**Hand-over after the visit to a builder of carton feeders and short belt conveyors**

They need a small worm gearbox that takes a flange motor and bolts to the side of the feeder. They want 40,000 a year. It goes into low-priced machines, so cost matters a great deal.

**Drive**
- Motor at 1,400 rpm, 180 W. Output between 42 and 52 rpm.
- 16 Nm steady, 20 Nm when a carton jams.
- About two hours' running a day for five years (2,500 hours), with no oil service.

**What it must fit**
- Motor: IEC frame 63 with face FT100, which is 120 mm across with an 80 mm spigot and four M6 threads on 100 mm at 45 degrees. Shaft 11 x 23 mm, 4 mm key. It weighs 5 kg and hangs on the gearbox.
- Feeder pad: 70 mm across, 10 mm proud of the frame, with a raised 44 mm register and four M6 threads on 56 mm at 45 degrees. The screws can only be reached from the gearbox's side.
- Feeder shaft: 14 mm, 5 mm key. It runs right through and carries a chain sprocket on the far side. Assume that the gearbox takes the whole chain pull, 1,100 N, up to 20 mm beyond its end.
- Shaft guard on the far side: four M4 screws on 57 mm, in line with the vertical and the horizontal.

**Room**
- Motor level and above the shaft, its axis at most 35 mm higher.
- Nothing more than 45 mm below the shaft's centre, where the belt returns.
- At most 100 mm from the motor's face to the gearbox's far end.
- The sprocket starts 95 mm from the pad. At the shaft, the gearbox must end before it.
- At most 1.3 kg without oil, since one fitter holds it in place.

**Surroundings**
- Dry halls, 0 to 40 °C, carton dust. No oil may drip on the goods.

**Our shop**
- We cast and machine small gearboxes. We have no thread grinder, and our gear hobber can't feed a hob straight into a wheel.

**Design reasoning**

**What the feeder asks of the gears**

1,400 rpm down to 42–52 rpm means a ratio of 27 to 33. I design for about a fifth more than the stated peaks: 24 Nm and 1,310 N of chain pull. The steady rating is 18.5 Nm.

**Decisions**

1. **One thread, 30 teeth, 30 mm centres.** This gives 1,400 / 30 = 46.7 rpm. At module 1.5 the worm's pitch diameter is 15 mm and the wheel's about 45 mm. Two threads would run more efficiently but need at least 54 teeth. At the same module that puts the axes about 49 mm apart, against a limit of 35. Centres of 40 mm would run cooler but are also too high.

2. **The motor's shaft goes inside the worm.** A coupling would put the 23 mm motor shaft, and a stub of the worm, ahead of the seal and bearing. The box would grow from 89 mm to more than the 100 allowed. Instead the worm has a keyed socket 22 mm deep. It starts 2 mm behind the motor's face, so the shaft's end has 1 mm to spare. The shaft can slide, so no worm thrust reaches the motor.

3. **One worm bearing takes all the thrust.** At 24 Nm the thrust is 24 / 0.0226 = 1,060 N, and it reverses with the motor.
   - The rear 6201 is held both ways by shoulders, shims and circlips.
   - The front 6804 has 0.5 mm of free room. Over 64 mm between bearings, aluminium outgrows steel by about 0.04 mm for 60 °C of warming.

4. **A through-bored case with two covers.** One 50 mm bore runs from side to side. It lets the 48.8 mm wheel in and lines up both covers. Each output bearing sits inside its cover's spigot, close to the wheel. Oil pockets reach out to 60 mm diameter between the cover screws and leave at least 2.5 mm of outer wall, and about 1.8 mm beside the screws' threads, where the bore itself leaves 1.5 mm.

5. **The mounting ring stands off on legs.** The pad's screws lie on 56 mm, hidden behind a 66 mm drum, so a flange flat against the cover couldn't be bolted. I put an 80 mm ring on four legs, with windows at the screws.
   - The gap from the cover-screw heads to the ring is 48 − 25 = 23 mm. An M6 x 16 hexagon-head screw, 20 mm long with its head, fits in and is turned with an open spanner. A socket screw would need a shortened key.
   - The ring's holes also let a driver reach the cover screws.
   - A flat on the ring leaves 4.5 mm to the motor flange, and a scallop in one leg lets the motor's lower bolt in straight.

6. **A bronze rim on a steel hub.** A one-piece bronze wheel would spend bronze on a 55 mm hub and run the seals on soft metal. The CuSn12 rim is shrunk on a C45 hub, and a 6 mm key takes the torque. The key's force is 24 / 0.014 = 1,710 N. Over 8 x 2.5 mm of straight flank that is 86 MPa on the bronze.

7. **A nitrided worm.** We can't grind threads, so a quench that bends the shaft is ruled out. 31CrMoV9 is nitrided without a quench and the thread stays true. Only the seats and socket are ground, and the flanks are polished.

8. **Aluminium A380 castings.** Iron would add about 0.2 kg in the motor flange's disc alone, and with the other castings it would break the mass limit.

9. **Filled for life, with a breather.** Three lip seals, a rubber cap, an O-ring and two gaskets shut in 0.045 l of synthetic oil. The wheel dips in it and carries it up to the worm. With no vent I estimate 0.4 bar inside at 90 °C. The output seals stand 0.5, but catalogues allow the input seal only about 0.35 at 1,400 rpm. So a breather with an oil-repellent membrane is pressed into the side of the worm tube, 9 mm above the worm's axis and clear of the oil. From 20 to 90 °C the 0.02 l of air grows by 5 ml and the oil by 2 ml. That takes at least 20 minutes, so some 0.02 l an hour must get out. I ask for a breather that passes 0.1 l an hour at 0.05 bar, which leaves about 0.01 bar inside. Five fins under the drum help to cool it.

**Making 40,000 a year**

- **Housing:** die-cast, with slides for the worm tunnel and the fins, then machined from four sides.
- **Motor flange and side cover:** die-cast in two-part dies, so every wall is drafted along one axis; turned and drilled.
- **Output flange:** die-cast with two slides that draw the windows; turned and drilled.
- **Worm:** turned from tempered bar, threaded, slotted, nitrided, ground, polished.
- **Hub:** turned, reamed, slotted, broached, ground.
- **Rim:** turned from cast bronze tube, broached, its throated teeth milled on five axes.
- **Gaskets:** oil-proof gasket paper, cut on a steel-rule die.
- **Bought:** bearings, seals, cap, breather, O-ring, circlips, shims, key, and twelve M4 x 12 screws.

**Putting the worm over the wheel**

1. Shrink the rim over its key on the hub at 200 °C. Press on both output bearings.
2. Put the wheel in the housing and centre it on a mandrel.
3. Pass the worm in from the motor's end, 3.2 mm high, then lower it. The teeth overlap by 3 mm, so it can't slide in at its final height.
4. Fit the rear bearing, shims and circlips, then the front bearing.
5. Fit the motor flange with its O-ring. Its lower screws are out of reach once the covers are on.
6. Fit the output flange with a gasket picked to centre the wheel.
7. Press in the input seal, the flange's seal, the rear cap and the breather.
8. Lay the box on its output flange, on a block, since the motor flange reaches 5 mm lower. Meter in the oil.
9. Close it with the side cover, its seal already in place so that no air is pumped in.

**Check against the brief**

| Target | Verdict |
|---|---|
| 42–52 rpm | Met: 46.7 |
| 16 Nm steady, 20 Nm peak | Teeth and key met by calculation at 24 Nm: if one tooth took all the thrust, the shear would be 1,060 / (2.25 x 11) = 43 MPa, against about 87 in shear for the bronze. The key's 86 MPa compares with a yield of about 150. The output flange is to be tested: I estimate peaks of 148 MPa against a yield of 160, at 24 Nm with 1,310 N. This leaves out fatigue and the motor's weight, which can add 49 N x 0.147 m = 7 Nm: both must be worked out first, and the legs thickened if they fall short |
| 1,100 N chain pull | Bearings met: the nearer one takes 1,100 x 61 / 27 = 2.5 kN, plus about 0.5 kN from the teeth at 20 Nm, against a static rating of 4.3 kN. Flange to be tested, as above |
| 2,500 hours | Met by calculation for the output bearings: with 2.9 kN at 16 Nm, (7.02 / 2.9)³ = 14 million turns, about 5,000 hours. The rear worm bearing is estimated at 3,000 hours at 18.5 Nm; to be tested, as is the wear of the rim |
| Motor face and shaft | Met: 80 mm recess, 7 mm holes on 100 mm, 11 mm socket with a 4 mm keyway |
| 5 kg motor | Joint met by calculation: with the weight taken 100 mm beyond the motor's face, 49 N x 0.113 m = 5.5 Nm, or some 130 N shared by the two upper screws, where a single M4 of class 8.8 stands 5 kN. The output flange's load test must include it |
| Pad, shaft and guard | Met: 44 mm bore, 6.6 mm holes on 56 mm; 14 mm hub with a 5 mm keyway; M4 threads on 57 mm. The motor flange reaches 5 mm past the ring's face, beside the pad, which stands 10 mm proud |
| Axis at most 35 mm up | Met: 30 |
| 45 mm below the shaft | Met: 40 |
| 100 mm along the motor's axis | Met: 89 |
| Sprocket 95 mm from the pad | Met: the hub ends at 82.5. Beside it the motor flange reaches 115, so the sprocket's radius must stay within about 35 mm, chain included. The buyer has yet to confirm this, and that the chain runs clear of the motor |
| 1.3 kg | Met: 1.1 |
| 0–40 °C, no drips, no oil service | To be tested. At 16 Nm and 67% efficiency about 39 W becomes heat, and I estimate 90 °C inside. With the breather the pressure is about 0.01 bar by calculation, against the input seal's 0.35. A clogged breather would bring back 0.4 bar, so a test must show that neither dust nor splashed oil clogs it. The shaft seals have no dust lip: they go through the same dust, and become type AS if it gets in |
| Low cost | Missed for now, because of the rim. Nor are 40,000 a year secured until the rims can be hobbed |

**Weak spots I accept or pass on**

- **Rim:** milling takes an estimated 46 minutes, or some 30,000 machine hours a year. Volume production needs a hobber with radial feed and a hob of the worm's size. The drawing stays the same.
- **Bearing life:** it suits two hours a day, not shift work at full load. A 6202 at the rear would need a boss about 3 mm larger.
- **Holding a load:** the lead angle is only 5.7 degrees, so the box tends to hold at rest, but vibration can free it. A climbing belt needs a brake.
- **One hand only:** flange and cover share a screw pattern, but on the other side the scallop misses the motor's lower bolt.
- **Transport:** a box lying on its side cover would wet the breather's membrane with oil. It is packed lying on its output flange, as it was filled.

design.py (build123d, millimetres) builds the pieces and their assembly, and ends with product, the parts list, where each made piece names the folder of its shop programs. Its other words: bodies: what moves as one, the first standing still; joins: how the copies of a body hold; joints: a tree, each at 0 in the pose drawn; couples: gears, screws, belts and cables; order: each copy with the way it comes from, and how far; show: about six seconds of the product at work; stands: false if it is held, hung or bolted down; mounted: what a wall, door or bench holds; carries: the load of its use; yearly: how many are made in a year; spec: the ratings, loads, sizes and flows of such a product; fills: oil, gas, sand, potting or vacuum in a vessel, not drawn.

FILE: design.py
"""Worm gearbox, 30 mm centres, 30:1, with a motor flange and an output flange."""
from math import asin, atan, cos, degrees, hypot, pi, radians, sin, sqrt, tan

from build123d import *


# Gear pair: one right-hand start
CENTRES, MODULE, TEETH, PRESSURE, BACKLASH = 30, 1.5, 30, 20, 0.12
WORM_R = 7.5
WORM_TIP, WORM_ROOT = WORM_R + MODULE, WORM_R - 1.25 * MODULE
LEAD_ANGLE = asin(MODULE / 2 / WORM_R)
LEAD, FLANK = pi * MODULE / cos(LEAD_ANGLE), atan(tan(radians(PRESSURE)) / cos(LEAD_ANGLE))
WHEEL_R = LEAD * TEETH / 2 / pi

# Bought parts: bore, outside, width, and a bearing's inner ring
OUT_BEARING, FRONT_BEARING, REAR_BEARING = (25, 42, 9, 30.3), (20, 32, 7, 23.8), (12, 32, 10, 18.4)
OUT_SEAL, IN_SEAL, CAP_W = (24, 34, 5), (18, 26, 4), 4
BREATHER_D, BREATHER_L, BREATHER_COLLAR_D, BREATHER_COLLAR_T = 8, 4, 11, 1.5
BORE_SHIM, SHAFT_SHIM, SHIM_T = (22, 31.9), (12.1, 18), 1  # DIN 988, picked by thickness to take up the play at both circlips
O_RING, CORD, GLAND_W, GLAND_DEPTH = 38, 1.5, 2, 1.15
BORE_CLIP, SHAFT_CLIP = (33.7, 1.3, 1.2), (11.5, 1.1, 1)  # DIN 472, DIN 471: groove diameter and width, ring thickness
KEY_W, KEY_L, KEY_CHAMFER, KEY_SEAT, KEY_WAY = 6, 14, 0.3, 3.5, 2.8  # DIN 6885 A, with its depths in hub and rim
SCREW, SCREW_L, SCREW_PITCH, CLEAR_D, SINK_D = 4, 12, 0.7, 4.5, 8
TAP_RUN_OUT, SEAL_LEDGE = 1.1, 1.2
TIGHT, RIM_TIGHT, SLIP, END_PLAY = 0.01, 0.04, 0.03, 0.03

# Die castings: stock on machined faces, draft, fillets, chamfers
STOCK, DRAFT, FILLET, BLEND, EDGE = 0.5, 2, 1, 0.6, 0.4
SLOPE, LEAD_IN = tan(radians(DRAFT)), EDGE / tan(radians(30))

# Along the worm, from the output axis
MOTOR_FACE, NOSE, NOSE_BACK, BOSS_FRONT, REAR = -47, -34, -28, 23, 42
CAP_SEAT = REAR - CAP_W  # the cap stops on the bore circlip
CLIP_AT = CAP_SEAT - BORE_CLIP[2] - END_PLAY
REAR_SEAT = CLIP_AT - SHIM_T - REAR_BEARING[2]
# Along the output, from the middle plane
SIDE, COVER_FACE, WEB_FACE, LUG_FACE, BOSS_FACE, HUB_END, RING_BACK, RING_FACE = 17, 21, 19.5, 25.5, 26.5, 27.5, 48, 55
HUB_SHOULDER, SEAL_FACE, ABUTMENT_D = 9, 24.5, 38
GASKET_T, GASKET_HOLE = 0.3, 4.2  # picked by thickness to centre the wheel under the worm
JOINT = SIDE + GASKET_T

# Housing
DRUM_D, OPENING_D, RELIEF_D = 66, 50, 67.5
SUMP_D, SUMPS = 60, ((-27, 44), (63, 54), (163, 44), (243, 54))  # oil pockets between the screws: start and span in degrees
TUBE_W, TUBE_TOP_W, TUBE_TOP, TUBE_SIDE = 32, 19, 16.5, 8
BOSS_D, BOSS_FLATS, BOSS_BEVEL = 39, 37, 2.5
FIN_N, FIN_PITCH, FIN_T, FIN_L, FIN_DROP, FIN_TOP, FIN_ROOT_D, FIN_FLARE, FIN_DRAFT = 5, 5.5, 1.6, 51, 34, -2, 64.5, 14, 1.5
NOSE_D, NOSE_BORE, NOSE_DEPTH, SPIGOT_L, EAR_D, SPOT_D, GUSSET_D, GUSSET_L = 45, 37, 4.3, 4, 11, 8, 39, 8
TUNNEL_R, TUNNEL_END, CORES_MEET, TUBE_WALL, VAULT_DROP, VAULT_DRAFT, WORM_LIFT = 9.5, 13, 24, 2.3, 5.5, 1.3, 3.2
SCREW_CIRCLE = 57
CORNERS = (45, 135, 225, 315)  # flange and cover fit either side; the flange's screws lie straight behind the holes of its ring
EAR_CIRCLE, EARS = 48, (-96, -32, 32, 96)  # degrees from the top
BREATHER_BOSS_D, BREATHER_X, BREATHER_UP = 12, 14, 9  # along the worm from the output axis, and above the worm's axis
SIDE_THREAD, NOSE_THREAD, LUG_THREAD = SCREW_L - COVER_FACE + SIDE, SCREW_L - NOSE_BACK + NOSE, 4

# Motor flange: IEC 60072 face FT100; it needs a motor of frame 63 with the large B14 flange
DISC_D, DISC_T, MOTOR_CIRCLE, MOTOR_HOLE, RECESS_D, RECESS_DEPTH = 120, 7, 100, 7, 80, 3.5
NOTCH_W, NOTCH_DEPTH, IN_SEAL_FACE = 14, 2.5, MOTOR_FACE + 4.5
DISC_BACK, FRONT_SEAT = MOTOR_FACE + DISC_T, NOSE + SPIGOT_L - FRONT_BEARING[2]
WALL, RIB_T, RIB_N, POCKET_ANGLE, SCREW_BOSS_D, PIN_D, FLOAT = 3, 2.5, 6, 44, 9, 3, 0.5

# Side cover
COVER_BOSS_D, COVER_BOSS_ROOT_D, RIM_W, PAD_D, LUG_W, LUG_RIB = 42, 45, 2.3, 8.6, 8, 2.3

# Output flange
RING_D, RING_BORE, RING_CIRCLE, RING_HOLE, RING_FLAT = 80, 44, 56, 6.6, 35.5
FLANGE_BOSS_D, LEG_W, CHANNEL_W, CHANNEL_DEPTH, SLIDE_SLOPE = 41, 18, 10.5, 2.5, tan(radians(1))
LEG_ROOT_D, LEG_D, LEG_FILLET = 50, 58, 3.5  # the backs of the legs flare toward the ring and blend into it
BOLT_WAY = 12  # a scallop in the leg on the motor's side passes an M6 bolt and its key

# Worm: socket for the IEC 63 shaft, 11 x 23, in F7, keyway to DIN 6885
SOCKET_D, SOCKET_KEY, WORM_FRONT = 11.02, (4, 7.3), MOTOR_FACE + 2
SOCKET_END, SOCKET_DRILL, CHIP_D, CHIP_W = MOTOR_FACE + 24, 10.5, 15.3, 2.5
SOCKET_POINT = SOCKET_END + SOCKET_DRILL / 2 / tan(radians(70))
THREAD_L, NECK_D, NECK_START, FRONT_COLLAR_D, REAR_COLLAR_D, COLLAR_L = 18, 11.2, -17, 23, 16.5, 1.5
GROOVE_END, WORM_REAR = CLIP_AT + SHAFT_CLIP[2], CLIP_AT + 2.5

# Wheel: bore 14 H7, keyway to DIN 6885
BORE_D, BORE_KEY = 14, (5, 9.3)
LAND, BORE_RELIEF_D, BARREL_D, HUB_COLLAR_D, KEY_AT = 20.5, 15, 28, 30, -0.5
BARREL_END = HUB_SHOULDER - 0.3  # short of the rim's nose, so that the bearing holds the rim against the collar
WHEEL_D, THROAT_D, WHEEL_W, RIM_BOSS_D, RIM_BOSS_W, ROOT_PLAY = 48.8, 48, 11, 36, 14, 0.5


def polar(circle, angles):
    return [(circle / 2 * cos(radians(a)), circle / 2 * sin(radians(a))) for a in angles]


def turned(*points):
    """A solid about Z from (radius, z) corners; a third number rounds that corner."""
    with BuildPart() as part:
        with BuildSketch(Plane.XZ) as section:
            with BuildLine():
                Polyline([p[:2] for p in points], close=True)
            make_face()
            for r, z, radius in (p for p in points if len(p) > 2):
                fillet(section.vertices().sort_by_distance((r, z))[0], radius)
        revolve(axis=Axis.Z)
    return part.part


def core(*points):
    """The same, filled to the axis."""
    return turned((0, points[0][1]), *points, (0, points[-1][1]))


def mirrored(half):
    return half + [(r, -z) for r, z in reversed(half)]


def level(part, z):
    """The flat faces at height z."""
    return part.faces().filter_by(Plane.XY).filter_by_position(Axis.Z, z - 0.01, z + 0.01)


def tapped_hole(thread):
    """M4, blind and flat-bottomed, down from z = 0, for a screw that goes in so far."""
    drill, tapped = (SCREW - SCREW_PITCH) / 2, thread + TAP_RUN_OUT
    return core((SCREW / 2, 0), (SCREW / 2, -tapped), (drill, -tapped), (drill, -tapped - TAP_RUN_OUT))


def mouth(d, z, way):
    """The 30 degree lead-in of a bore that runs from z in the direction way."""
    return [(d / 2 + EDGE, z), (d / 2, z + way * LEAD_IN)]


def spigot(d, z, tip):
    """A spigot from its tip back to the joint face at z."""
    r = (d - SLIP) / 2
    return [(r - EDGE, tip), (r, tip - EDGE if tip > z else tip + EDGE), (r, z)]


def seal_seat(seal, z, face, way):
    """A bore from z to the ledge that stops the seal with its air side at face."""
    _, d, width = seal
    return [*mouth(d, z, way), (d / 2, face + way * width), (d / 2 - SEAL_LEDGE, face + way * width)]


WORM_AXIS = Plane((0, 0, CENTRES), x_dir=(0, 0, 1), z_dir=(1, 0, 0)).location
WHEEL_AXIS = Plane((0, 0, 0), x_dir=(0, 0, 1), z_dir=(0, 1, 0)).location
FLANGE_SIDE = Plane.XZ.location
COVER_SIDE = Rot(0, 0, 180) * FLANGE_SIDE
BREATHER_SEAT = COVER_SIDE * Pos(-BREATHER_X, CENTRES + BREATHER_UP, SIDE)  # level with the cover's joint, and machined from the same side
KEY_FLOOR = Plane((KEY_SEAT - BARREL_D / 2, 0, KEY_AT), x_dir=(0, 0, 1), z_dir=(-1, 0, 0))  # opposite the keyway of the bore
SIDES, SIDE_SCREWS = (FLANGE_SIDE, COVER_SIDE), polar(SCREW_CIRCLE, CORNERS)

# Turned outlines, (radius, z)
SEAT_FLOOR = HUB_SHOULDER + OUT_BEARING[2] + END_PLAY
OUT_SEAL_SEAT, IN_SEAL_SEAT = seal_seat(OUT_SEAL, BOSS_FACE, SEAL_FACE, -1), seal_seat(IN_SEAL, MOTOR_FACE + RECESS_DEPTH, IN_SEAL_FACE, 1)
OUT_LEDGE, IN_LEDGE = OUT_SEAL_SEAT[-1], IN_SEAL_SEAT[-1]
COVER_BORE = [*mouth(OUT_BEARING[1], HUB_SHOULDER, 1), (OUT_BEARING[1] / 2, SEAT_FLOOR), (ABUTMENT_D / 2, SEAT_FLOOR),
              (ABUTMENT_D / 2 - EDGE, SEAT_FLOOR + EDGE), (OUT_LEDGE[0], SEAT_FLOOR + EDGE)]
RING_SEAT = [*mouth(RING_BORE, RING_FACE, -1), (RING_BORE / 2, RING_BACK - STOCK), (RING_BORE / 2 - 2, RING_BACK - 4)]
MOTOR_BORE = [*mouth(FRONT_BEARING[1], NOSE + SPIGOT_L, -1), (FRONT_BEARING[1] / 2, FRONT_SEAT - FLOAT), (IN_LEDGE[0], FRONT_SEAT - FLOAT)]
MOTOR_RECESS = [*mouth(RECESS_D, MOTOR_FACE, 1), (RECESS_D / 2, MOTOR_FACE + RECESS_DEPTH), *IN_SEAL_SEAT]


def tube_section(drop):
    """The outside of the worm tube, down to drop below its axis."""
    half = [(TUBE_TOP, TUBE_TOP_W / 2), (TUBE_SIDE, TUBE_W / 2), (-drop, TUBE_W / 2)]
    return [(TUBE_TOP + SLIDE_SLOPE * TUBE_TOP_W / 2, 0), *mirrored(half)]


def tunnel_cores():
    """The rooms that the front and the rear slide leave in the worm tube."""
    floor, r, seat, vault = NOSE + NOSE_DEPTH - STOCK, NOSE_BORE / 2 - EDGE, REAR_BEARING[1] / 2 - EDGE, TUBE_TOP - WALL
    with BuildPart() as front:
        with BuildSketch(Plane.XY.offset(floor)) as room:  # metal stays below it for the cover screws
            Polygon(*tube_section(VAULT_DROP + TUBE_WALL)[1:], align=None)
            offset(amount=-TUBE_WALL)
            fillet(room.vertices(), WALL)
        extrude(amount=CORES_MEET - floor, taper=VAULT_DRAFT)
        add(core((r, NOSE - STOCK), (r - SLOPE * NOSE_DEPTH, floor, FILLET), (vault + 2.5, floor), (vault, NOSE_BACK + 3, FILLET),
                 (TUNNEL_R - 0.2, NOSE_BACK + 4), (TUNNEL_R - 1, CORES_MEET)))
    rear = core((seat, REAR + STOCK), (seat - SLOPE * (REAR - REAR_SEAT), REAR_SEAT + STOCK, FILLET), (seat - 2.1, REAR_SEAT + STOCK),
                (seat - 3, CORES_MEET))
    return WORM_AXIS * front.part, WORM_AXIS * rear


def fin_grooves():
    """The rooms that the bottom slide leaves between the cooling fins."""
    with BuildPart() as part:
        with BuildSketch(Plane.YZ):
            with Locations((0, -FIN_DROP)), GridLocations(FIN_PITCH, 0, FIN_N - 1, 1):
                Trapezoid(FIN_PITCH - FIN_T, FIN_DROP + FIN_TOP, 90 - FIN_DRAFT, align=(Align.CENTER, Align.MIN))
        extrude(amount=STOCK - NOSE, both=True)
        with BuildSketch(Plane.XZ):
            Circle(FIN_ROOT_D / 2)
        extrude(amount=SIDE, both=True, mode=Mode.SUBTRACT)
        fillet(part.edges(Select.LAST).filter_by(Axis.Y, reverse=True), BLEND)
    return part.part


def wheel_room(opening):
    """The section through the drum's hollow: oil pockets, and between them four lands that centre the covers."""
    with BuildSketch() as room:
        Circle(opening / 2)
        for start, span in SUMPS:
            with BuildLine():
                arc = CenterArc((0, 0), opening / 2, start, span)
            SlotArc(arc, SUMP_D - opening)
    return room.sketch


def cast_housing():
    """The housing as it leaves the die, parted at y = 0, about the output axis."""
    side, fins, flare = SIDE + STOCK, (FIN_N - 1) * FIN_PITCH + FIN_T, tan(radians(FIN_FLARE))
    with BuildPart() as part:
        # drum, with cooling fins under it
        add(WHEEL_AXIS * core((DRUM_D / 2, -side), (DRUM_D / 2 + SLOPE * side, 0), (DRUM_D / 2, side)))
        with BuildSketch(Plane.XZ):
            rise = FIN_DROP - DRUM_D / 2 * sin(radians(FIN_FLARE))
            Polygon(*[(s * (FIN_L / 2 + h * flare), h - FIN_DROP) for s, h in ((-1, 0), (1, 0), (1, rise), (-1, rise))], align=None)
        extrude(amount=fins / 2, both=True, taper=1)
        add(fin_grooves(), mode=Mode.SUBTRACT)
        # worm tube, rear boss with two flats, and the nose with four ears
        with BuildSketch(Plane(WORM_AXIS).offset(NOSE_BACK - 1)):
            Polygon(*tube_section(CENTRES / 2), align=None)
        extrude(amount=BOSS_FRONT + BOSS_BEVEL - NOSE_BACK + 1)
        boss = core((TUBE_W / 2 - 1, BOSS_FRONT - STOCK), (BOSS_D / 2, BOSS_FRONT + BOSS_BEVEL), (BOSS_D / 2, REAR + STOCK))
        add(WORM_AXIS * (boss & Box(2 * BOSS_D, BOSS_FLATS, 4 * REAR, mode=Mode.PRIVATE)))
        add(BREATHER_SEAT * core((BREATHER_BOSS_D / 2 + 0.3, -8), (BREATHER_BOSS_D / 2, STOCK)))
        gusset = GUSSET_D / 2  # carries the motor's weight into the tube
        add(WORM_AXIS * core((gusset, NOSE_BACK - 1), (gusset, NOSE_BACK + 2), (TUBE_W / 2 - 1, NOSE_BACK + GUSSET_L)))
        with BuildPart():
            with BuildSketch(Plane(WORM_AXIS).offset(NOSE - STOCK)):
                ears = polar(EAR_CIRCLE, EARS)
                Polygon(*ears[:2], (ears[2][0] + SLOPE * ears[2][1], 0), *ears[2:], align=None)
                offset(amount=EAR_D / 2)
                Circle(NOSE_D / 2)
            extrude(amount=EAR_D)
            with BuildSketch():
                Polygon((NOSE - 1, -DRUM_D / 2), (NOSE_BACK, -DRUM_D / 2), (NOSE_BACK + SLOPE * DRUM_D / 2, 0), (NOSE_BACK, DRUM_D / 2), (NOSE - 1, DRUM_D / 2), align=None)
            extrude(amount=DISC_D, mode=Mode.INTERSECT)
        # wheel room, the reliefs round both covers, and the worm tunnel
        room, relief = Pos(Z=side) * wheel_room(OPENING_D - 2 * EDGE), RELIEF_D / 2 - EDGE
        for place in SIDES:
            extrude(place * room, -side, taper=DRAFT, mode=Mode.SUBTRACT)
            add(place * core((relief, side), (relief + SLOPE * side, 2 * side)), mode=Mode.SUBTRACT)
        for slide in tunnel_cores():
            add(slide, mode=Mode.SUBTRACT)
    return part.part


def make_housing():
    seat, groove = REAR_BEARING[1] / 2, BORE_CLIP[0] / 2
    with BuildPart() as part:
        add(cast_housing())
        for place in SIDES:
            add(place * core((RELIEF_D / 2, DRUM_D), (RELIEF_D / 2, SIDE), (OPENING_D / 2, SIDE), (OPENING_D / 2, 0)), mode=Mode.SUBTRACT)
            with Locations(place * Pos(Z=SIDE)), Locations(*SIDE_SCREWS):
                add(tapped_hole(SIDE_THREAD), mode=Mode.SUBTRACT)
        # seat for the motor flange and room round the worm; seat for the rear bearing, its circlip and the cap
        add(WORM_AXIS * core((DRUM_D, NOSE - 1), (DRUM_D, NOSE), *mouth(NOSE_BORE, NOSE, 1), (NOSE_BORE / 2, NOSE + NOSE_DEPTH),
                             (TUNNEL_R, NOSE + NOSE_DEPTH), (TUNNEL_R, TUNNEL_END)), mode=Mode.SUBTRACT)
        add(WORM_AXIS * core((BOSS_D, REAR + 1), (BOSS_D, REAR), *mouth(2 * seat, REAR, -1), (seat, CAP_SEAT), (groove, CAP_SEAT),
                             (groove, CAP_SEAT - BORE_CLIP[1]), (seat, CAP_SEAT - BORE_CLIP[1]), (seat, REAR_SEAT)), mode=Mode.SUBTRACT)
        # face and bore for the breather, through into the room over the worm
        add(BREATHER_SEAT * core((BREATHER_BOSS_D / 2 + 1, 1), (BREATHER_BOSS_D / 2 + 1, 0), *mouth(BREATHER_D, 0, -1), (BREATHER_D / 2, -10)), mode=Mode.SUBTRACT)
        with Locations(WORM_AXIS * Pos(Z=NOSE_BACK + 2)), Locations(*polar(EAR_CIRCLE, EARS)):
            add(core((SPOT_D / 2, 0), (SPOT_D / 2, -2), (CLEAR_D / 2, -2), (CLEAR_D / 2, -SCREW_L)), mode=Mode.SUBTRACT)
    return part.part


def make_gasket():
    with BuildPart() as part:
        with BuildSketch():
            Circle(DRUM_D / 2)
            add(wheel_room(OPENING_D), mode=Mode.SUBTRACT)
            with Locations(*SIDE_SCREWS):
                Circle(GASKET_HOLE / 2, mode=Mode.SUBTRACT)
        extrude(amount=GASKET_T)
    return part.part


def cast_seal_seat():
    """The seal's bore and ledge in both covers as cast, from the outside in."""
    bore, ledge, z = OUT_SEAL[1] / 2 - EDGE, OUT_LEDGE[0] - EDGE, OUT_LEDGE[1] + STOCK
    return [(bore, BOSS_FACE), (bore - SLOPE * (BOSS_FACE - z), z, BLEND), (ledge, z), (ledge - 0.2, SEAT_FLOOR - EDGE)]


def cast_spigot():
    """The inner side of both covers as cast, from the bearing's seat out to the rim."""
    tip, floor, seat = HUB_SHOULDER - STOCK, SEAT_FLOOR - EDGE, OUT_BEARING[1] / 2 - EDGE
    return [(seat - SLOPE * (floor - tip), floor, FILLET), (seat, tip), (OPENING_D / 2 + EDGE, tip),
            (OPENING_D / 2 + EDGE + SLOPE * (JOINT - HUB_SHOULDER), JOINT - STOCK, FILLET), (DRUM_D / 2 + STOCK, JOINT - STOCK)]


def cover_cut():
    """What the lathe takes from both covers: rim, joint face, spigot, and the seats of bearing and seal."""
    return core((DRUM_D, 0), (DRUM_D, BOSS_FACE), (DRUM_D / 2, BOSS_FACE), (DRUM_D / 2, JOINT), *spigot(OPENING_D, JOINT, HUB_SHOULDER)[::-1],
                *COVER_BORE, *OUT_SEAL_SEAT[::-1])


def raised(outline, top):
    """A drafted boss on the side cover's web, blended into it."""
    with BuildPart() as part:
        add(core((DRUM_D, WEB_FACE - STOCK), (DRUM_D, WEB_FACE)))
        extrude(Pos(SCREW_CIRCLE / 2, 0, WEB_FACE) * outline, top - WEB_FACE, taper=DRAFT)
        fillet(level(part, WEB_FACE)[0].inner_wires().edges(), BLEND)
        add(make_ring(COVER_BOSS_D - 2, DRUM_D - 0.2, BOSS_FACE), mode=Mode.INTERSECT)
    return part.part


def cast_side_cover():
    r = DRUM_D / 2
    with BuildSketch() as lug:  # takes a guard
        Circle(LUG_W / 2)
        Rectangle(LUG_W / 2 + 0.05, LUG_W, align=(Align.MIN, Align.CENTER))
    with BuildSketch() as rib:
        Rectangle(SCREW_CIRCLE / 4, LUG_RIB, align=(Align.MAX, Align.CENTER))
    with BuildPart() as part:
        add(turned(*cast_spigot(), (r + STOCK / 2, COVER_FACE), (r - RIM_W, COVER_FACE), (r - RIM_W - 0.2, WEB_FACE, FILLET),
                   (COVER_BOSS_ROOT_D / 2, WEB_FACE, FILLET), (COVER_BOSS_D / 2, BOSS_FACE, EDGE), *cast_seal_seat()))
        for feature in raised(lug.sketch, LUG_FACE), raised(rib.sketch, LUG_FACE - 1):
            with PolarLocations(0, 4):
                add(feature)
        with Locations(*SIDE_SCREWS):  # pads round the screws
            add(core((PAD_D / 2 + 0.1, WEB_FACE - STOCK), (PAD_D / 2, COVER_FACE)))
    return part.part


def make_side_cover():
    with BuildPart() as part:
        add(cast_side_cover())
        add(cover_cut(), mode=Mode.SUBTRACT)
        with Locations((0, 0, COVER_FACE)), Locations(*SIDE_SCREWS):
            CounterSinkHole(CLEAR_D / 2, SINK_D / 2, counter_sink_angle=90)
        with Locations((0, 0, LUG_FACE)), PolarLocations(SCREW_CIRCLE / 2, 4):
            add(tapped_hole(LUG_THREAD), mode=Mode.SUBTRACT)
    return part.part


def leg_core():
    """The room inside the legs. The channels are no deeper than the ring's bore, so that the core draws"""
    top = RING_FACE + STOCK
    bore = lambda z: RING_BORE / 2 - EDGE - SLIDE_SLOPE * 1.5 * (top - z)
    with BuildPart() as part:
        with BuildSketch(Plane.XY.offset(BOSS_FACE)):
            for turn in (0, 90):
                Rectangle(RING_D, CHANNEL_W, rotation=turn)
        extrude(amount=top - BOSS_FACE, taper=-1)
        add(core(*cast_seal_seat()[::-1], (bore(BOSS_FACE) - CHANNEL_DEPTH, BOSS_FACE),
                 (bore(RING_BACK) - CHANNEL_DEPTH / 2, RING_BACK - 2), (RING_BORE / 2, RING_BACK), (RING_BORE / 2, top)))
        add(core((bore(0), 0), (bore(top), top)), mode=Mode.INTERSECT)
    return part.part


def cast_output_flange():
    r, seat = RING_D / 2 + 1, COVER_FACE + SLIDE_SLOPE * DRUM_D / 2 + 0.3
    with BuildPart() as part:
        add(core(*cast_spigot(), (DRUM_D / 2 + STOCK, BOSS_FACE), (RING_D / 2, BOSS_FACE), (RING_D / 2, RING_FACE + STOCK)))
        split(bisect_by=Plane.YZ.offset(-RING_FLAT))  # the flat that clears the motor flange
        with BuildSketch(Plane.XZ):  # the waist between disc and ring opens toward both slides
            Polygon((0, seat), (r, seat - SLIDE_SLOPE * r), (r, RING_BACK + SLIDE_SLOPE * r), (0, RING_BACK), align=None)
            mirror(about=Plane.YZ)
        extrude(amount=r, both=True, mode=Mode.SUBTRACT)
        with BuildSketch(Plane.XY.offset(COVER_FACE)):  # level seats for the screw heads
            for x, y in SIDE_SCREWS:
                SlotCenterPoint((2 * x, y), (x, y), SPOT_D)
        extrude(amount=1, mode=Mode.SUBTRACT)
        with BuildSketch(Plane.XY.offset(WEB_FACE)):
            Circle(FLANGE_BOSS_D / 2)
        extrude(amount=BOSS_FACE - WEB_FACE)
        with BuildPart():  # four legs
            with BuildSketch(Plane.XY.offset(WEB_FACE)):
                Rectangle(LEG_W, RING_D)
                with PolarLocations(0, 2, start_angle=90):
                    Trapezoid(LEG_W + SLOPE * FLANGE_BOSS_D, r, 90 - DRAFT, align=(Align.CENTER, Align.MIN))
            extrude(amount=RING_FACE - WEB_FACE)
            add(core((LEG_ROOT_D / 2, WEB_FACE), (LEG_D / 2, RING_BACK + 1)), mode=Mode.INTERSECT)
        fillet(part.edges(Select.NEW).filter_by_position(Axis.Z, RING_BACK - 1, RING_FACE), LEG_FILLET)
        add(leg_core(), mode=Mode.SUBTRACT)
        with BuildSketch(Plane.YZ.offset(-LEG_D / 2)):  # the way for the motor's lower bolt
            (out, up), = polar(MOTOR_CIRCLE, CORNERS[3:])
            SlotCenterPoint((CENTRES + up - BOLT_WAY / 4, out), (CENTRES + up, out), BOLT_WAY)
        extrude(amount=LEG_D / 4, taper=DRAFT, mode=Mode.SUBTRACT)
    return part.part


def make_output_flange():
    with BuildPart() as part:
        add(cast_output_flange())
        add(cover_cut(), mode=Mode.SUBTRACT)
        add(core((RING_D, RING_FACE + 1), (RING_D, RING_FACE), *RING_SEAT), mode=Mode.SUBTRACT)
        with BuildSketch(Plane.XY.offset(RING_BACK)):
            with Locations(*polar(RING_CIRCLE, CORNERS)):
                Circle(RING_HOLE / 2)
        extrude(amount=RING_FACE - RING_BACK, mode=Mode.SUBTRACT)
        with BuildSketch(Plane.XY.offset(SIDE)):
            with Locations(*SIDE_SCREWS):
                Circle(CLEAR_D / 2)
        extrude(amount=COVER_FACE - SIDE, mode=Mode.SUBTRACT)
    return part.part


def cast_motor_flange():
    face, floor, tip, r = MOTOR_FACE - STOCK, MOTOR_FACE + RECESS_DEPTH - STOCK, NOSE + SPIGOT_L + STOCK, DISC_D / 2
    seal, seat = IN_SEAL[1] / 2 - EDGE, FRONT_BEARING[1] / 2 - EDGE
    pad, shoulder, ledge, step = NOSE + STOCK, FRONT_SEAT - FLOAT + STOCK, IN_LEDGE[0] - EDGE, IN_LEDGE[1] - STOCK
    with BuildPart() as part:
        add(turned((seal, floor), (RECESS_D / 2 - EDGE - 0.2, floor, FILLET), (RECESS_D / 2 - EDGE, face), (r + STOCK, face), (r + STOCK / 2, DISC_BACK),
                   (NOSE_D / 2 + 0.2, DISC_BACK), (NOSE_D / 2, pad), (NOSE_BORE / 2 + STOCK, pad, FILLET), (NOSE_BORE / 2 + 0.3, tip), (seat, tip),
                   (seat - EDGE, shoulder, FILLET), (ledge, shoulder), (ledge - 0.2, step), (seal - 0.2, step, BLEND)))
        with BuildSketch(Plane.XY.offset(DISC_BACK)):  # bosses for the housing's screws
            with Locations(*polar(EAR_CIRCLE, EARS)):
                Circle(SCREW_BOSS_D / 2)
        extrude(amount=pad - DISC_BACK, taper=DRAFT)
        with Locations(*polar(EAR_CIRCLE, EARS)):
            add(core((PIN_D / 2, pad), (PIN_D / 2 - 0.25, DISC_BACK - 1)), mode=Mode.SUBTRACT)
        with BuildPart():  # ribs
            with BuildSketch(Plane.XY.offset(DISC_BACK)):
                with PolarLocations(NOSE_BORE / 2 + 1, RIB_N):
                    Rectangle(RECESS_D / 3, RIB_T, align=(Align.MIN, Align.CENTER))
            extrude(amount=NOSE - DISC_BACK, taper=DRAFT)
            add(core((RECESS_D / 2 + 1, DISC_BACK), (RECESS_D / 2, DISC_BACK + 1.5), (NOSE_BORE / 2, NOSE - 1)), mode=Mode.INTERSECT)
        fillet(level(part, DISC_BACK)[0].inner_wires().edges(), BLEND)
        with BuildPart(mode=Mode.SUBTRACT) as notches:  # for the heads of the motor's bolts
            with BuildSketch(Plane.XY.offset(DISC_BACK)):
                for x, y in polar(MOTOR_CIRCLE, CORNERS):
                    SlotCenterPoint((x, 2 * y), (x, y), NOTCH_W)
            extrude(amount=-NOTCH_DEPTH, taper=2 * DRAFT)
            fillet(level(notches, DISC_BACK - NOTCH_DEPTH).edges(), BLEND)
        with BuildSketch(Plane.XY.offset(DISC_BACK)):  # pockets that keep the wall even
            with BuildLine():
                arc = CenterArc((0, 0), MOTOR_CIRCLE / 2, -POCKET_ANGLE / 2, POCKET_ANGLE)
            with PolarLocations(0, 4):
                SlotArc(arc, r - RECESS_D / 2 - 2 * WALL)
        extrude(amount=-RECESS_DEPTH, taper=2 * DRAFT, mode=Mode.SUBTRACT)
        fillet(level(part, DISC_BACK - RECESS_DEPTH).edges(), FILLET)
    return part.part


def make_motor_flange():
    r = DISC_D / 2
    with BuildPart() as part:
        add(cast_motor_flange())
        add(turned(*MOTOR_RECESS, *MOTOR_BORE[::-1], *spigot(NOSE_BORE, NOSE, NOSE + SPIGOT_L), (r, NOSE), (r, MOTOR_FACE + EDGE), (r - EDGE, MOTOR_FACE)), mode=Mode.INTERSECT)
        add(Pos(Z=NOSE - GLAND_DEPTH) * make_ring(O_RING + CORD - GLAND_W, O_RING + CORD + GLAND_W, GLAND_DEPTH), mode=Mode.SUBTRACT)
        with Locations((0, 0, DISC_BACK)), Locations(*polar(MOTOR_CIRCLE, CORNERS)):
            Hole(MOTOR_HOLE / 2)
        with Locations((0, 0, NOSE)), Locations(*polar(EAR_CIRCLE, EARS)):
            add(tapped_hole(NOSE_THREAD), mode=Mode.SUBTRACT)
    return part.part


def worm_outline(stock=0):
    """From the socket to the rear end; stock is left on the seal track and both journals."""
    track, front, rear = IN_SEAL[0] / 2 + stock, (FRONT_BEARING[0] + TIGHT) / 2 + stock, (REAR_BEARING[0] + TIGHT) / 2 + stock
    neck, collar, shoulder, bevel = NECK_D / 2, FRONT_COLLAR_D / 2, FRONT_SEAT + FRONT_BEARING[2], WORM_TIP - NECK_D / 2
    socket = [(track - stock - EDGE, WORM_FRONT), (track, WORM_FRONT + LEAD_IN), (track, FRONT_SEAT - EDGE), (front - stock - EDGE, FRONT_SEAT - EDGE),
              (front, FRONT_SEAT), (front, shoulder), (collar, shoulder), (collar, shoulder + COLLAR_L)]
    body = [(WORM_TIP, shoulder + COLLAR_L + collar - WORM_TIP)]
    run_out = [(WORM_TIP, NECK_START - bevel / 2), (neck, NECK_START), (neck, -THREAD_L / 2 - bevel), (WORM_TIP, -THREAD_L / 2)]
    back, rise = REAR_SEAT - COLLAR_L, REAR_COLLAR_D / 2 - neck
    run_in = [(WORM_TIP, THREAD_L / 2), (neck, THREAD_L / 2 + bevel), (neck, back - rise), (REAR_COLLAR_D / 2, back)]
    tail = [(REAR_COLLAR_D / 2, REAR_SEAT), (rear, REAR_SEAT), (rear, WORM_REAR - EDGE), (rear - EDGE, WORM_REAR)]
    return socket, body, run_out, run_in, tail


def thread_gap(r):
    """Width of the worm's groove at radius r."""
    return LEAD / 2 + 2 * (r - WORM_R) * tan(FLANK)


def make_worm():
    bore = SOCKET_D / 2
    with BuildPart() as one_turn:
        with BuildLine():
            path = Helix(LEAD, LEAD, WORM_R)
        with BuildSketch(Plane.XZ):
            Polygon(*mirrored([(r, -thread_gap(r) / 2) for r in (WORM_ROOT, WORM_TIP + 0.2)]), align=None)
        sweep(path=path, is_frenet=True)
    with BuildPart() as part:
        add(core(*sum(worm_outline(), [])))
        for turn in range(-3, 3):
            add(Pos(Z=turn * LEAD) * one_turn.part, mode=Mode.SUBTRACT)
        add(Pos(Z=GROOVE_END - SHAFT_CLIP[1]) * make_ring(SHAFT_CLIP[0], REAR_COLLAR_D, SHAFT_CLIP[1]), mode=Mode.SUBTRACT)
        add(turned((0, WORM_FRONT), (bore + EDGE / 2, WORM_FRONT), (bore, WORM_FRONT + EDGE / 2), (bore, SOCKET_END - CHIP_W), (CHIP_D / 2, SOCKET_END - CHIP_W),
                   (CHIP_D / 2, SOCKET_END), (SOCKET_DRILL / 2, SOCKET_END), (0, SOCKET_POINT)), mode=Mode.SUBTRACT)
        with BuildSketch(Plane.XY.offset(WORM_FRONT)):
            Rectangle(SOCKET_KEY[1], SOCKET_KEY[0], align=(Align.MIN, Align.CENTER))
        extrude(amount=SOCKET_END - CHIP_W / 2 - WORM_FRONT, mode=Mode.SUBTRACT)
    return part.part


def hub_outline(stock=0):
    """From each end to the rim's shoulder; stock is left on the seal tracks, the journals and the rim's seat."""
    track, seat, step = OUT_SEAL[0] / 2 + stock, (OUT_BEARING[0] + TIGHT) / 2 + stock, HUB_SHOULDER + OUT_BEARING[2]
    barrel, collar, shoulder = (BARREL_D + RIM_TIGHT) / 2 + stock, HUB_COLLAR_D / 2, RIM_BOSS_W / 2
    end = [(OUT_SEAL[0] / 2 - EDGE, HUB_END), (track, HUB_END - LEAD_IN - stock), (track, step + 1 - stock), (seat, step - stock)]
    rim_seat = [(seat, -BARREL_END), (BARREL_D / 2 - EDGE, -BARREL_END), (barrel, LEAD_IN + stock - BARREL_END), (barrel, shoulder)]
    return end + [(seat, HUB_SHOULDER), (collar, HUB_SHOULDER), (collar, shoulder)], [(r, -z) for r, z in end] + rim_seat


def make_key():
    with BuildPart() as part:
        with BuildSketch():
            SlotOverall(KEY_L, KEY_W)
        extrude(amount=KEY_W)
        chamfer(part.edges().filter_by(Plane.XY), KEY_CHAMFER)
    return part.part


def make_hub():
    bore = [(BORE_D / 2 + EDGE, HUB_END), (BORE_D / 2, HUB_END - EDGE), (BORE_D / 2, HUB_END - LAND), (BORE_RELIEF_D / 2, HUB_END - LAND)]
    collar_end, rim_end = hub_outline()
    with BuildPart() as part:
        add(turned(*collar_end, *rim_end[::-1], *mirrored(bore)[::-1]))
        with BuildSketch(KEY_FLOOR):
            SlotOverall(KEY_L, KEY_W)
        extrude(amount=KEY_W, mode=Mode.SUBTRACT)
        Box(BORE_KEY[1], BORE_KEY[0], 2 * HUB_END, align=(Align.MIN, Align.CENTER, Align.CENTER), mode=Mode.SUBTRACT)
    return part.part


def flank(h, z, side):
    """The point of the wheel's flank that the thread touches h below the worm's axis and z beside it, in the gap that lies on +x."""
    r, screw = hypot(h, z), LEAD / (2 * pi)
    thread = side * (LEAD - thread_gap(r) + BACKLASH) / 2 + screw * atan(z / h)
    slope = side * tan(FLANK) * h / r + screw * z / r**2
    contact = (WHEEL_R + h - CENTRES) / slope  # here the thread's normal passes through the pitch line
    return Vector(CENTRES - h, contact).rotate(Axis.Z, degrees((thread - contact) / WHEEL_R))


def tooth_gap():
    """The room that the thread sweeps as it rolls through the wheel, with backlash and root clearance."""
    with BuildPart() as part:
        for z in (WHEEL_W * sin(radians(20 * k)) * 0.58 for k in range(-3, 4)):  # from face to face, closest where the flank twists most
            low, high = sqrt(WORM_TIP**2 - z**2), CENTRES - WHEEL_D / 2 - EDGE + (z / WORM_R) ** 2
            root = CENTRES - sqrt((WORM_TIP + ROOT_PLAY) ** 2 - z**2)
            left, right = ([flank(low + (high - low) * k / 4, z, side) for k in range(5)] for side in (-1, 1))
            with BuildSketch(Plane.XY.offset(z)):
                with BuildLine():
                    add([Edge.make_spline(points, parameters=list(range(5))) for points in (left, right)])
                    Spline(left[0], root * (left[0] + right[0]).normalized(), right[0], tangents=(left[0] - left[1], right[1] - right[0]))
                    Line(left[-1], right[-1])
                make_face()
        loft()
    return part.part


def make_wheel_rim():
    """Throated, so that the flanks wrap the worm. Keyed and shrunk on the finished hub instead of cast round a rough one"""
    bore, end = BARREL_D / 2, RIM_BOSS_W / 2
    side = [(RIM_BOSS_D / 2, end), (RIM_BOSS_D / 2 + 1, WHEEL_W / 2), (WHEEL_D / 2 - 1, WHEEL_W / 2), (WHEEL_D / 2, WHEEL_W / 2 - 1)]
    nose = [(HUB_COLLAR_D / 2, -HUB_SHOULDER), (bore + EDGE, -HUB_SHOULDER), (bore, EDGE - HUB_SHOULDER)]  # bears on the bearing's inner ring
    with BuildPart() as part:
        add(turned((bore, end - EDGE), (bore + EDGE, end), *mirrored(side), *nose))
        Torus(CENTRES, CENTRES - THROAT_D / 2, mode=Mode.SUBTRACT)
        with PolarLocations(0, TEETH):
            add(tooth_gap(), mode=Mode.SUBTRACT)
        Box(bore + KEY_WAY, KEY_W + SLIP, 2 * HUB_SHOULDER, align=(Align.MAX, Align.CENTER, Align.CENTER), mode=Mode.SUBTRACT)
    return part.part


def make_ring(bore, outside, width):
    return turned((bore / 2, 0), (outside / 2, 0), (outside / 2, width), (bore / 2, width))


def make_bearing(bore, outside, width, land):
    """Open, so that oil passes; the balls are drawn as part of the outer ring"""
    return make_ring(bore, land, width), make_ring(land + 0.4, outside, width)


def make_seal(shaft, outside, width):
    """A narrow rubber-cased lip seal; the air side lies on z = 0."""
    r, room = shaft / 2, (outside - shaft) / 2
    case = [(0.93, 0), (1, 0.1), (1, 0.9), (0.93, 1), (0.76, 1), (0.72, 0.95), (0.72, 0.28)]
    lip = [(0.3, 0.28), (0.25, 0.42), (0.4, 0.6), (0.36, 0.88), (0.23, 0.95), (0, 0.72), (0.2, 0.28), (0.22, 0)]
    return turned(*[(r + a * room, b * width) for a, b in case + lip])


def make_cap():
    r = REAR_BEARING[1] / 2
    return core((r, 0), (r, CAP_W - EDGE), (r - EDGE, CAP_W), (r - 1.5, CAP_W), (r - 1.5, 1.5))


def make_breather():
    """Rubber-cased, with its collar on z = 0; the membrane is drawn as part of it"""
    r, collar, way = BREATHER_D / 2, BREATHER_COLLAR_D / 2, BREATHER_D / 2 - 1.5
    return core((way, -0.5), (way, -BREATHER_L), (r - EDGE, -BREATHER_L), (r, EDGE - BREATHER_L), (r, 0), (collar, 0),
                (collar, BREATHER_COLLAR_T), (way, BREATHER_COLLAR_T), (way, 0))


def make_o_ring():
    with BuildPart() as part:
        Torus((O_RING + CORD) / 2, CORD / 2)
    return part.part


def make_circlip(clip, back, lug, gap, hole):
    """Sprung into its groove; back and lug are negative for a ring in a bore."""
    r = clip[0] / 2
    eyes = [(r + lug / 2) * Vector(cos(a), sin(a)) for a in (s * (gap + abs(lug)) / (2 * r + lug) for s in (-1, 1))]
    with BuildPart() as part:
        with BuildSketch():
            edges = [Circle(r, mode=Mode.PRIVATE), Pos(-0.2 * back) * Circle(r + 0.8 * back, mode=Mode.PRIVATE)]
            add(edges[back > 0])
            add(edges[back < 0], mode=Mode.SUBTRACT)
            Polygon((0, 0), *[2 * eye for eye in eyes], align=None, mode=Mode.SUBTRACT)
            with Locations(*eyes):
                Circle(abs(lug) / 2 - 0.05)
                Circle(hole / 2, mode=Mode.SUBTRACT)
        extrude(amount=clip[2])
    return part.part


def make_screw(key, *head):
    """M4 x 12 with a hexagon socket; head runs from the shank to the top."""
    with BuildPart() as part:
        add(core((SCREW / 2 - EDGE, -SCREW_L), (SCREW / 2, EDGE - SCREW_L), *head))
        with BuildSketch(Plane.XY.offset(head[-1][1])):
            RegularPolygon(key / 2, 6, major_radius=False)
        extrude(amount=-0.6 * key, mode=Mode.SUBTRACT)
    return part.part


AXIS_Z = RING_D / 2

if __name__ == "__main__":
    up = Pos(Z=AXIS_Z)
    worm, wheel, flange, cover = up * WORM_AXIS, up * WHEEL_AXIS, up * FLANGE_SIDE, up * COVER_SIDE
    over = Rot(180, 0, 0)
    out_inner, out_outer = make_bearing(*OUT_BEARING)
    front_inner, front_outer = make_bearing(*FRONT_BEARING)
    rear_inner, rear_outer = make_bearing(*REAR_BEARING)
    out_seal, gasket = make_seal(*OUT_SEAL), make_gasket()
    cap_screw = make_screw(3, (2, 0), (3.5, 0), (3.5, 4, EDGE))
    sunk_screw = make_screw(2.5, (2, -2), (SINK_D / 2, 0))
    assembly = Compound(children=[
        up * make_housing(),  # Housing-1
        worm * make_motor_flange(),  # Motor flange-1
        flange * make_output_flange(),  # Output flange-1
        cover * make_side_cover(),  # Side cover-1
        worm * make_worm(),  # Worm-1
        wheel * make_hub(),  # Hub-1
        wheel * make_wheel_rim(),  # Wheel rim-1
        wheel * KEY_FLOOR.location * make_key(),  # Rim key-1
        worm * Pos(Z=FRONT_SEAT) * front_inner,  # Front bearing inner ring-1
        worm * Pos(Z=FRONT_SEAT) * front_outer,  # Front bearing outer ring-1
        worm * Pos(Z=REAR_SEAT) * rear_inner,  # Rear bearing inner ring-1
        worm * Pos(Z=REAR_SEAT) * rear_outer,  # Rear bearing outer ring-1
        *[side * Pos(Z=HUB_SHOULDER) * out_inner for side in (flange, cover)],  # Output bearing inner ring
        *[side * Pos(Z=HUB_SHOULDER) * out_outer for side in (flange, cover)],  # Output bearing outer ring
        *[side * Pos(Z=SEAL_FACE) * over * out_seal for side in (flange, cover)],  # Output seal
        *[side * Pos(Z=SIDE) * gasket for side in (flange, cover)],  # Gasket
        worm * Pos(Z=NOSE - GLAND_DEPTH + CORD / 2) * make_o_ring(),  # Motor flange O-ring-1
        worm * Pos(Z=IN_SEAL_FACE) * make_seal(*IN_SEAL),  # Input seal-1
        worm * Pos(Z=REAR) * over * make_cap(),  # Sealing cap-1
        up * BREATHER_SEAT * make_breather(),  # Breather-1
        worm * Pos(Z=CLIP_AT + END_PLAY) * make_circlip(BORE_CLIP, -3.2, -5.4, 6, 2.5),  # Bore circlip-1
        worm * Pos(Z=CLIP_AT) * make_circlip(SHAFT_CLIP, 1.8, 3.3, 2.4, 1.7),  # Shaft circlip-1
        worm * Pos(Z=CLIP_AT - SHIM_T) * make_ring(*BORE_SHIM, SHIM_T),  # Bore shim-1
        worm * Pos(Z=CLIP_AT - SHIM_T) * make_ring(*SHAFT_SHIM, SHIM_T),  # Shim-1
        *[worm * Pos(x, y, NOSE_BACK) * cap_screw for x, y in polar(EAR_CIRCLE, EARS)],  # Motor flange screw
        *[flange * Pos(x, y, COVER_FACE) * cap_screw for x, y in SIDE_SCREWS],  # Output flange screw
        *[cover * Pos(x, y, COVER_FACE) * sunk_screw for x, y in SIDE_SCREWS],  # Cover screw
    ])


def copies(name, count=4):
    return [f"{name}-{n + 1}" for n in range(count)]


def rings(name, n=1):
    return [f"{name} bearing inner ring-{n}", f"{name} bearing outer ring-{n}"]


def put(what, way, travel=40, **more):
    return {"put": what, "from": way, "travel": travel, **more}


FRONT, BACK, NEAR, FAR = [-1, 0, 0], [1, 0, 0], [0, -1, 0], [0, 1, 0]
WORM_AT, WHEEL_AT = [0, 0, AXIS_Z + CENTRES], [0, 0, AXIS_Z]
CASTING = {"material": "aluminium A380", "finish": "dark grey paint"}
NITRILE = {"material": "rubber NBR", "finish": "black rubber"}
CLIP = {"material": "spring steel", "finish": "blackened spring steel", "flexible": True}

product = {
    "name": "Worm gearbox 30, 30:1, with motor flange and output flange",
    "yearly": 40000,
    "pieces": {
        "Housing": {"folder": "housing", **CASTING},
        "Motor flange": {"folder": "motor_flange", **CASTING},
        "Output flange": {"folder": "output_flange", **CASTING},
        "Side cover": {"folder": "side_cover", **CASTING},
        # Nitrided, which leaves the thread true, instead of case-hardened and thread-ground
        "Worm": {"folder": "worm", "material": "nitriding steel 31CrMoV9", "finish": "blackened steel"},
        "Hub": {"folder": "hub", "material": "steel C45", "finish": "blackened steel"},
        "Wheel rim": {"folder": "wheel_rim", "material": "bronze CuSn12", "finish": "bronze"},
        "Gasket": {"folder": "gasket", "material": "card", "finish": "dark grey card"},
        **{f"{name} bearing {ring} ring": {"bought": f"BEARING {number}"} for name, number in (("Front", 6804), ("Rear", 6201)) for ring in ("inner", "outer")},
        **{f"Output bearing {ring} ring": {"bought": "deep groove ball bearing 6905, 25 x 42 x 9", "material": "bearing steel", "finish": "steel", "grams": grams}
           for ring, grams in (("inner", 15), ("outer", 27))},
        "Rim key": {"bought": "parallel key DIN6885 A 6 x 6 x 14, steel C45", "material": "steel C45", "finish": "bright steel", "grams": 3.6},
        "Output seal": {"bought": "rotary shaft seal 24 x 34 x 5, type A, nbr", "grams": 5, **NITRILE},
        "Input seal": {"bought": "rotary shaft seal 18 x 26 x 4, type A, nbr", "grams": 2.5, **NITRILE},
        "Sealing cap": {"bought": "sealing end cap 32 x 4, nbr on steel", "grams": 4, **NITRILE},
        "Breather": {"bought": "press-in breather 8 x 4, oil-repellent membrane, nbr sleeve", "grams": 0.5, **NITRILE},
        "Motor flange O-ring": {"bought": "ORING 38x1.5", **NITRILE},
        "Bore circlip": {"bought": "bore circlip DIN 472 32 x 1.2, groove 33.7 x 1.3", "grams": 2, **CLIP},
        "Shaft circlip": {"bought": "shaft circlip DIN 471 12 x 1, groove 11.5 x 1.1", "grams": 0.5, **CLIP},
        "Shim": {"bought": "shim ring 12 x 18 x 1, steel, DIN 988", "material": "steel", "finish": "steel", "grams": 1.1},
        "Bore shim": {"bought": "shim ring 22 x 32 x 1, steel, DIN 988", "material": "steel", "finish": "steel", "grams": 3.3},
        # All screws go in with locking sealant, which also seals their blind holes and is not listed
        "Motor flange screw": {"bought": "ISO4762 M4x12", "finish": "blackened steel"},
        "Output flange screw": {"bought": "ISO4762 M4x12", "finish": "blackened steel"},
        # Bought black; the heads are touched up with the case's paint after tightening
        "Cover screw": {"bought": "countersunk socket screw DIN 7991 M4x12", "material": "steel", "finish": "dark grey paint", "grams": 1.3,
                        "threads": [{"male": True, "d": SCREW, "pitch": SCREW_PITCH, "from": [0, 0, -2], "to": [0, 0, -SCREW_L]}]},
    },
    "bodies": {
        "case": ["Housing-1"],
        "worm": ["Worm-1", "Front bearing inner ring-1", "Rear bearing inner ring-1", "Shim-1", "Shaft circlip-1"],
        "wheel": ["Hub-1", "Wheel rim-1", "Rim key-1", *copies("Output bearing inner ring", 2)],
    },
    "joins": [
        ["Wheel rim-1", "Hub-1", "press"],  # shrunk on at 200 C
        ["Front bearing inner ring-1", "Worm-1", "press"],
        ["Rear bearing inner ring-1", "Worm-1", "press"],
        *[[ring, "Hub-1", "press"] for ring in copies("Output bearing inner ring", 2)],
        # The rubber of seals, cap and breather is sold about 0.2 over its bore, and is drawn as fitted
        ["Output seal-1", "Output flange-1", "press"],
        ["Output seal-2", "Side cover-1", "press"],
        ["Input seal-1", "Motor flange-1", "press"],
        ["Sealing cap-1", "Housing-1", "press"],
        ["Breather-1", "Housing-1", "press"],
    ],
    "joints": [
        {"name": "input", "type": "hinge", "on": "case", "moves": "worm", "at": WORM_AT, "axis": BACK},
        {"name": "output", "type": "hinge", "on": "case", "moves": "wheel", "at": WHEEL_AT, "axis": NEAR},
    ],
    "couples": [{"follows": "output", "drive": "input", "ratio": 1 / TEETH, "between": ["Wheel rim-1", "Worm-1"]}],
    "order": [
        {"put": ["Housing-1"]},
        {"group": "wheel", "steps": [{"put": ["Hub-1"]}, put(["Rim key-1"], [0, 0, -1]), put(["Wheel rim-1"], NEAR),
                                     put(rings("Output", 1), NEAR), put(rings("Output", 2), FAR)]},
        put(["@wheel"], FAR, 70),  # a mandrel centres it until the covers are on
        {"put": ["Worm-1"], "path": [[0, 0, WORM_LIFT], [WORM_FRONT - WORM_REAR, 0, 0]]},  # in over the wheel, then down into the throat
        put(rings("Rear"), BACK),
        put(["Shim-1", "Bore shim-1"], BACK),
        put(["Shaft circlip-1"], BACK),
        put(["Bore circlip-1"], BACK),
        put(rings("Front"), FRONT),
        {"group": "motor flange", "steps": [{"put": ["Motor flange-1"]}, put(["Motor flange O-ring-1"], BACK)]},
        put(["@motor flange"], FRONT),
        put(copies("Motor flange screw"), BACK),
        {"group": "flange", "steps": [{"put": ["Output flange-1"]}, put(["Gasket-1"], FAR)]},
        put(["@flange"], NEAR),
        *[{"put": [screw], "path": [[0, -20, 0], [0, 0, 2 * z]]} for screw, (_, z) in zip(copies("Output flange screw"), SIDE_SCREWS)],
        put(["Input seal-1"], FRONT),
        put(["Output seal-1"], NEAR),
        put(["Sealing cap-1"], BACK),
        put(["Breather-1"], FAR),
        # The cover closes the case with its seal already in, so that no air is pumped into it
        {"group": "cover", "steps": [{"put": ["Side cover-1"]}, put(["Output seal-2"], FAR), put(["Gasket-2"], NEAR)]},
        put(["@cover"], FAR),  # the oil is metered in first, through the open side
        put(copies("Cover screw"), FAR),
    ],
    "show": [{"move": {"input": 180 * TEETH}, "seconds": 6, "steady": True}],
    "fills": [{"in": "Housing-1", "of": "synthetic gear oil", "litres": 0.045}],  # sealed in for life, with air above it
    "stands": False,
    "mounted": ["Output flange-1"],
    "carries": [{"on": ["Hub-1"], "newtons": 1310}],  # it acts on a plug-in shaft, up to 20 beyond the hub
    "spec": {
        "size": [REAR - MOTOR_FACE, DISC_D, AXIS_Z + CENTRES + DISC_D / 2],
        "grams": 1100,
        "mates": [["Worm-1", "keyed hub 11"], ["Hub-1", "keyed hub 14"], ["Motor flange-1", "PCD 100"], ["Output flange-1", "PCD 56"]],
        "work": [{"drive": "input", "by": "motor", "out": "output", "travel": 360 / TEETH, "newtons": 18500, "rated": 1230}],
        "loads": [{"joint": "output", "newton_metres": 24}],
    },
}
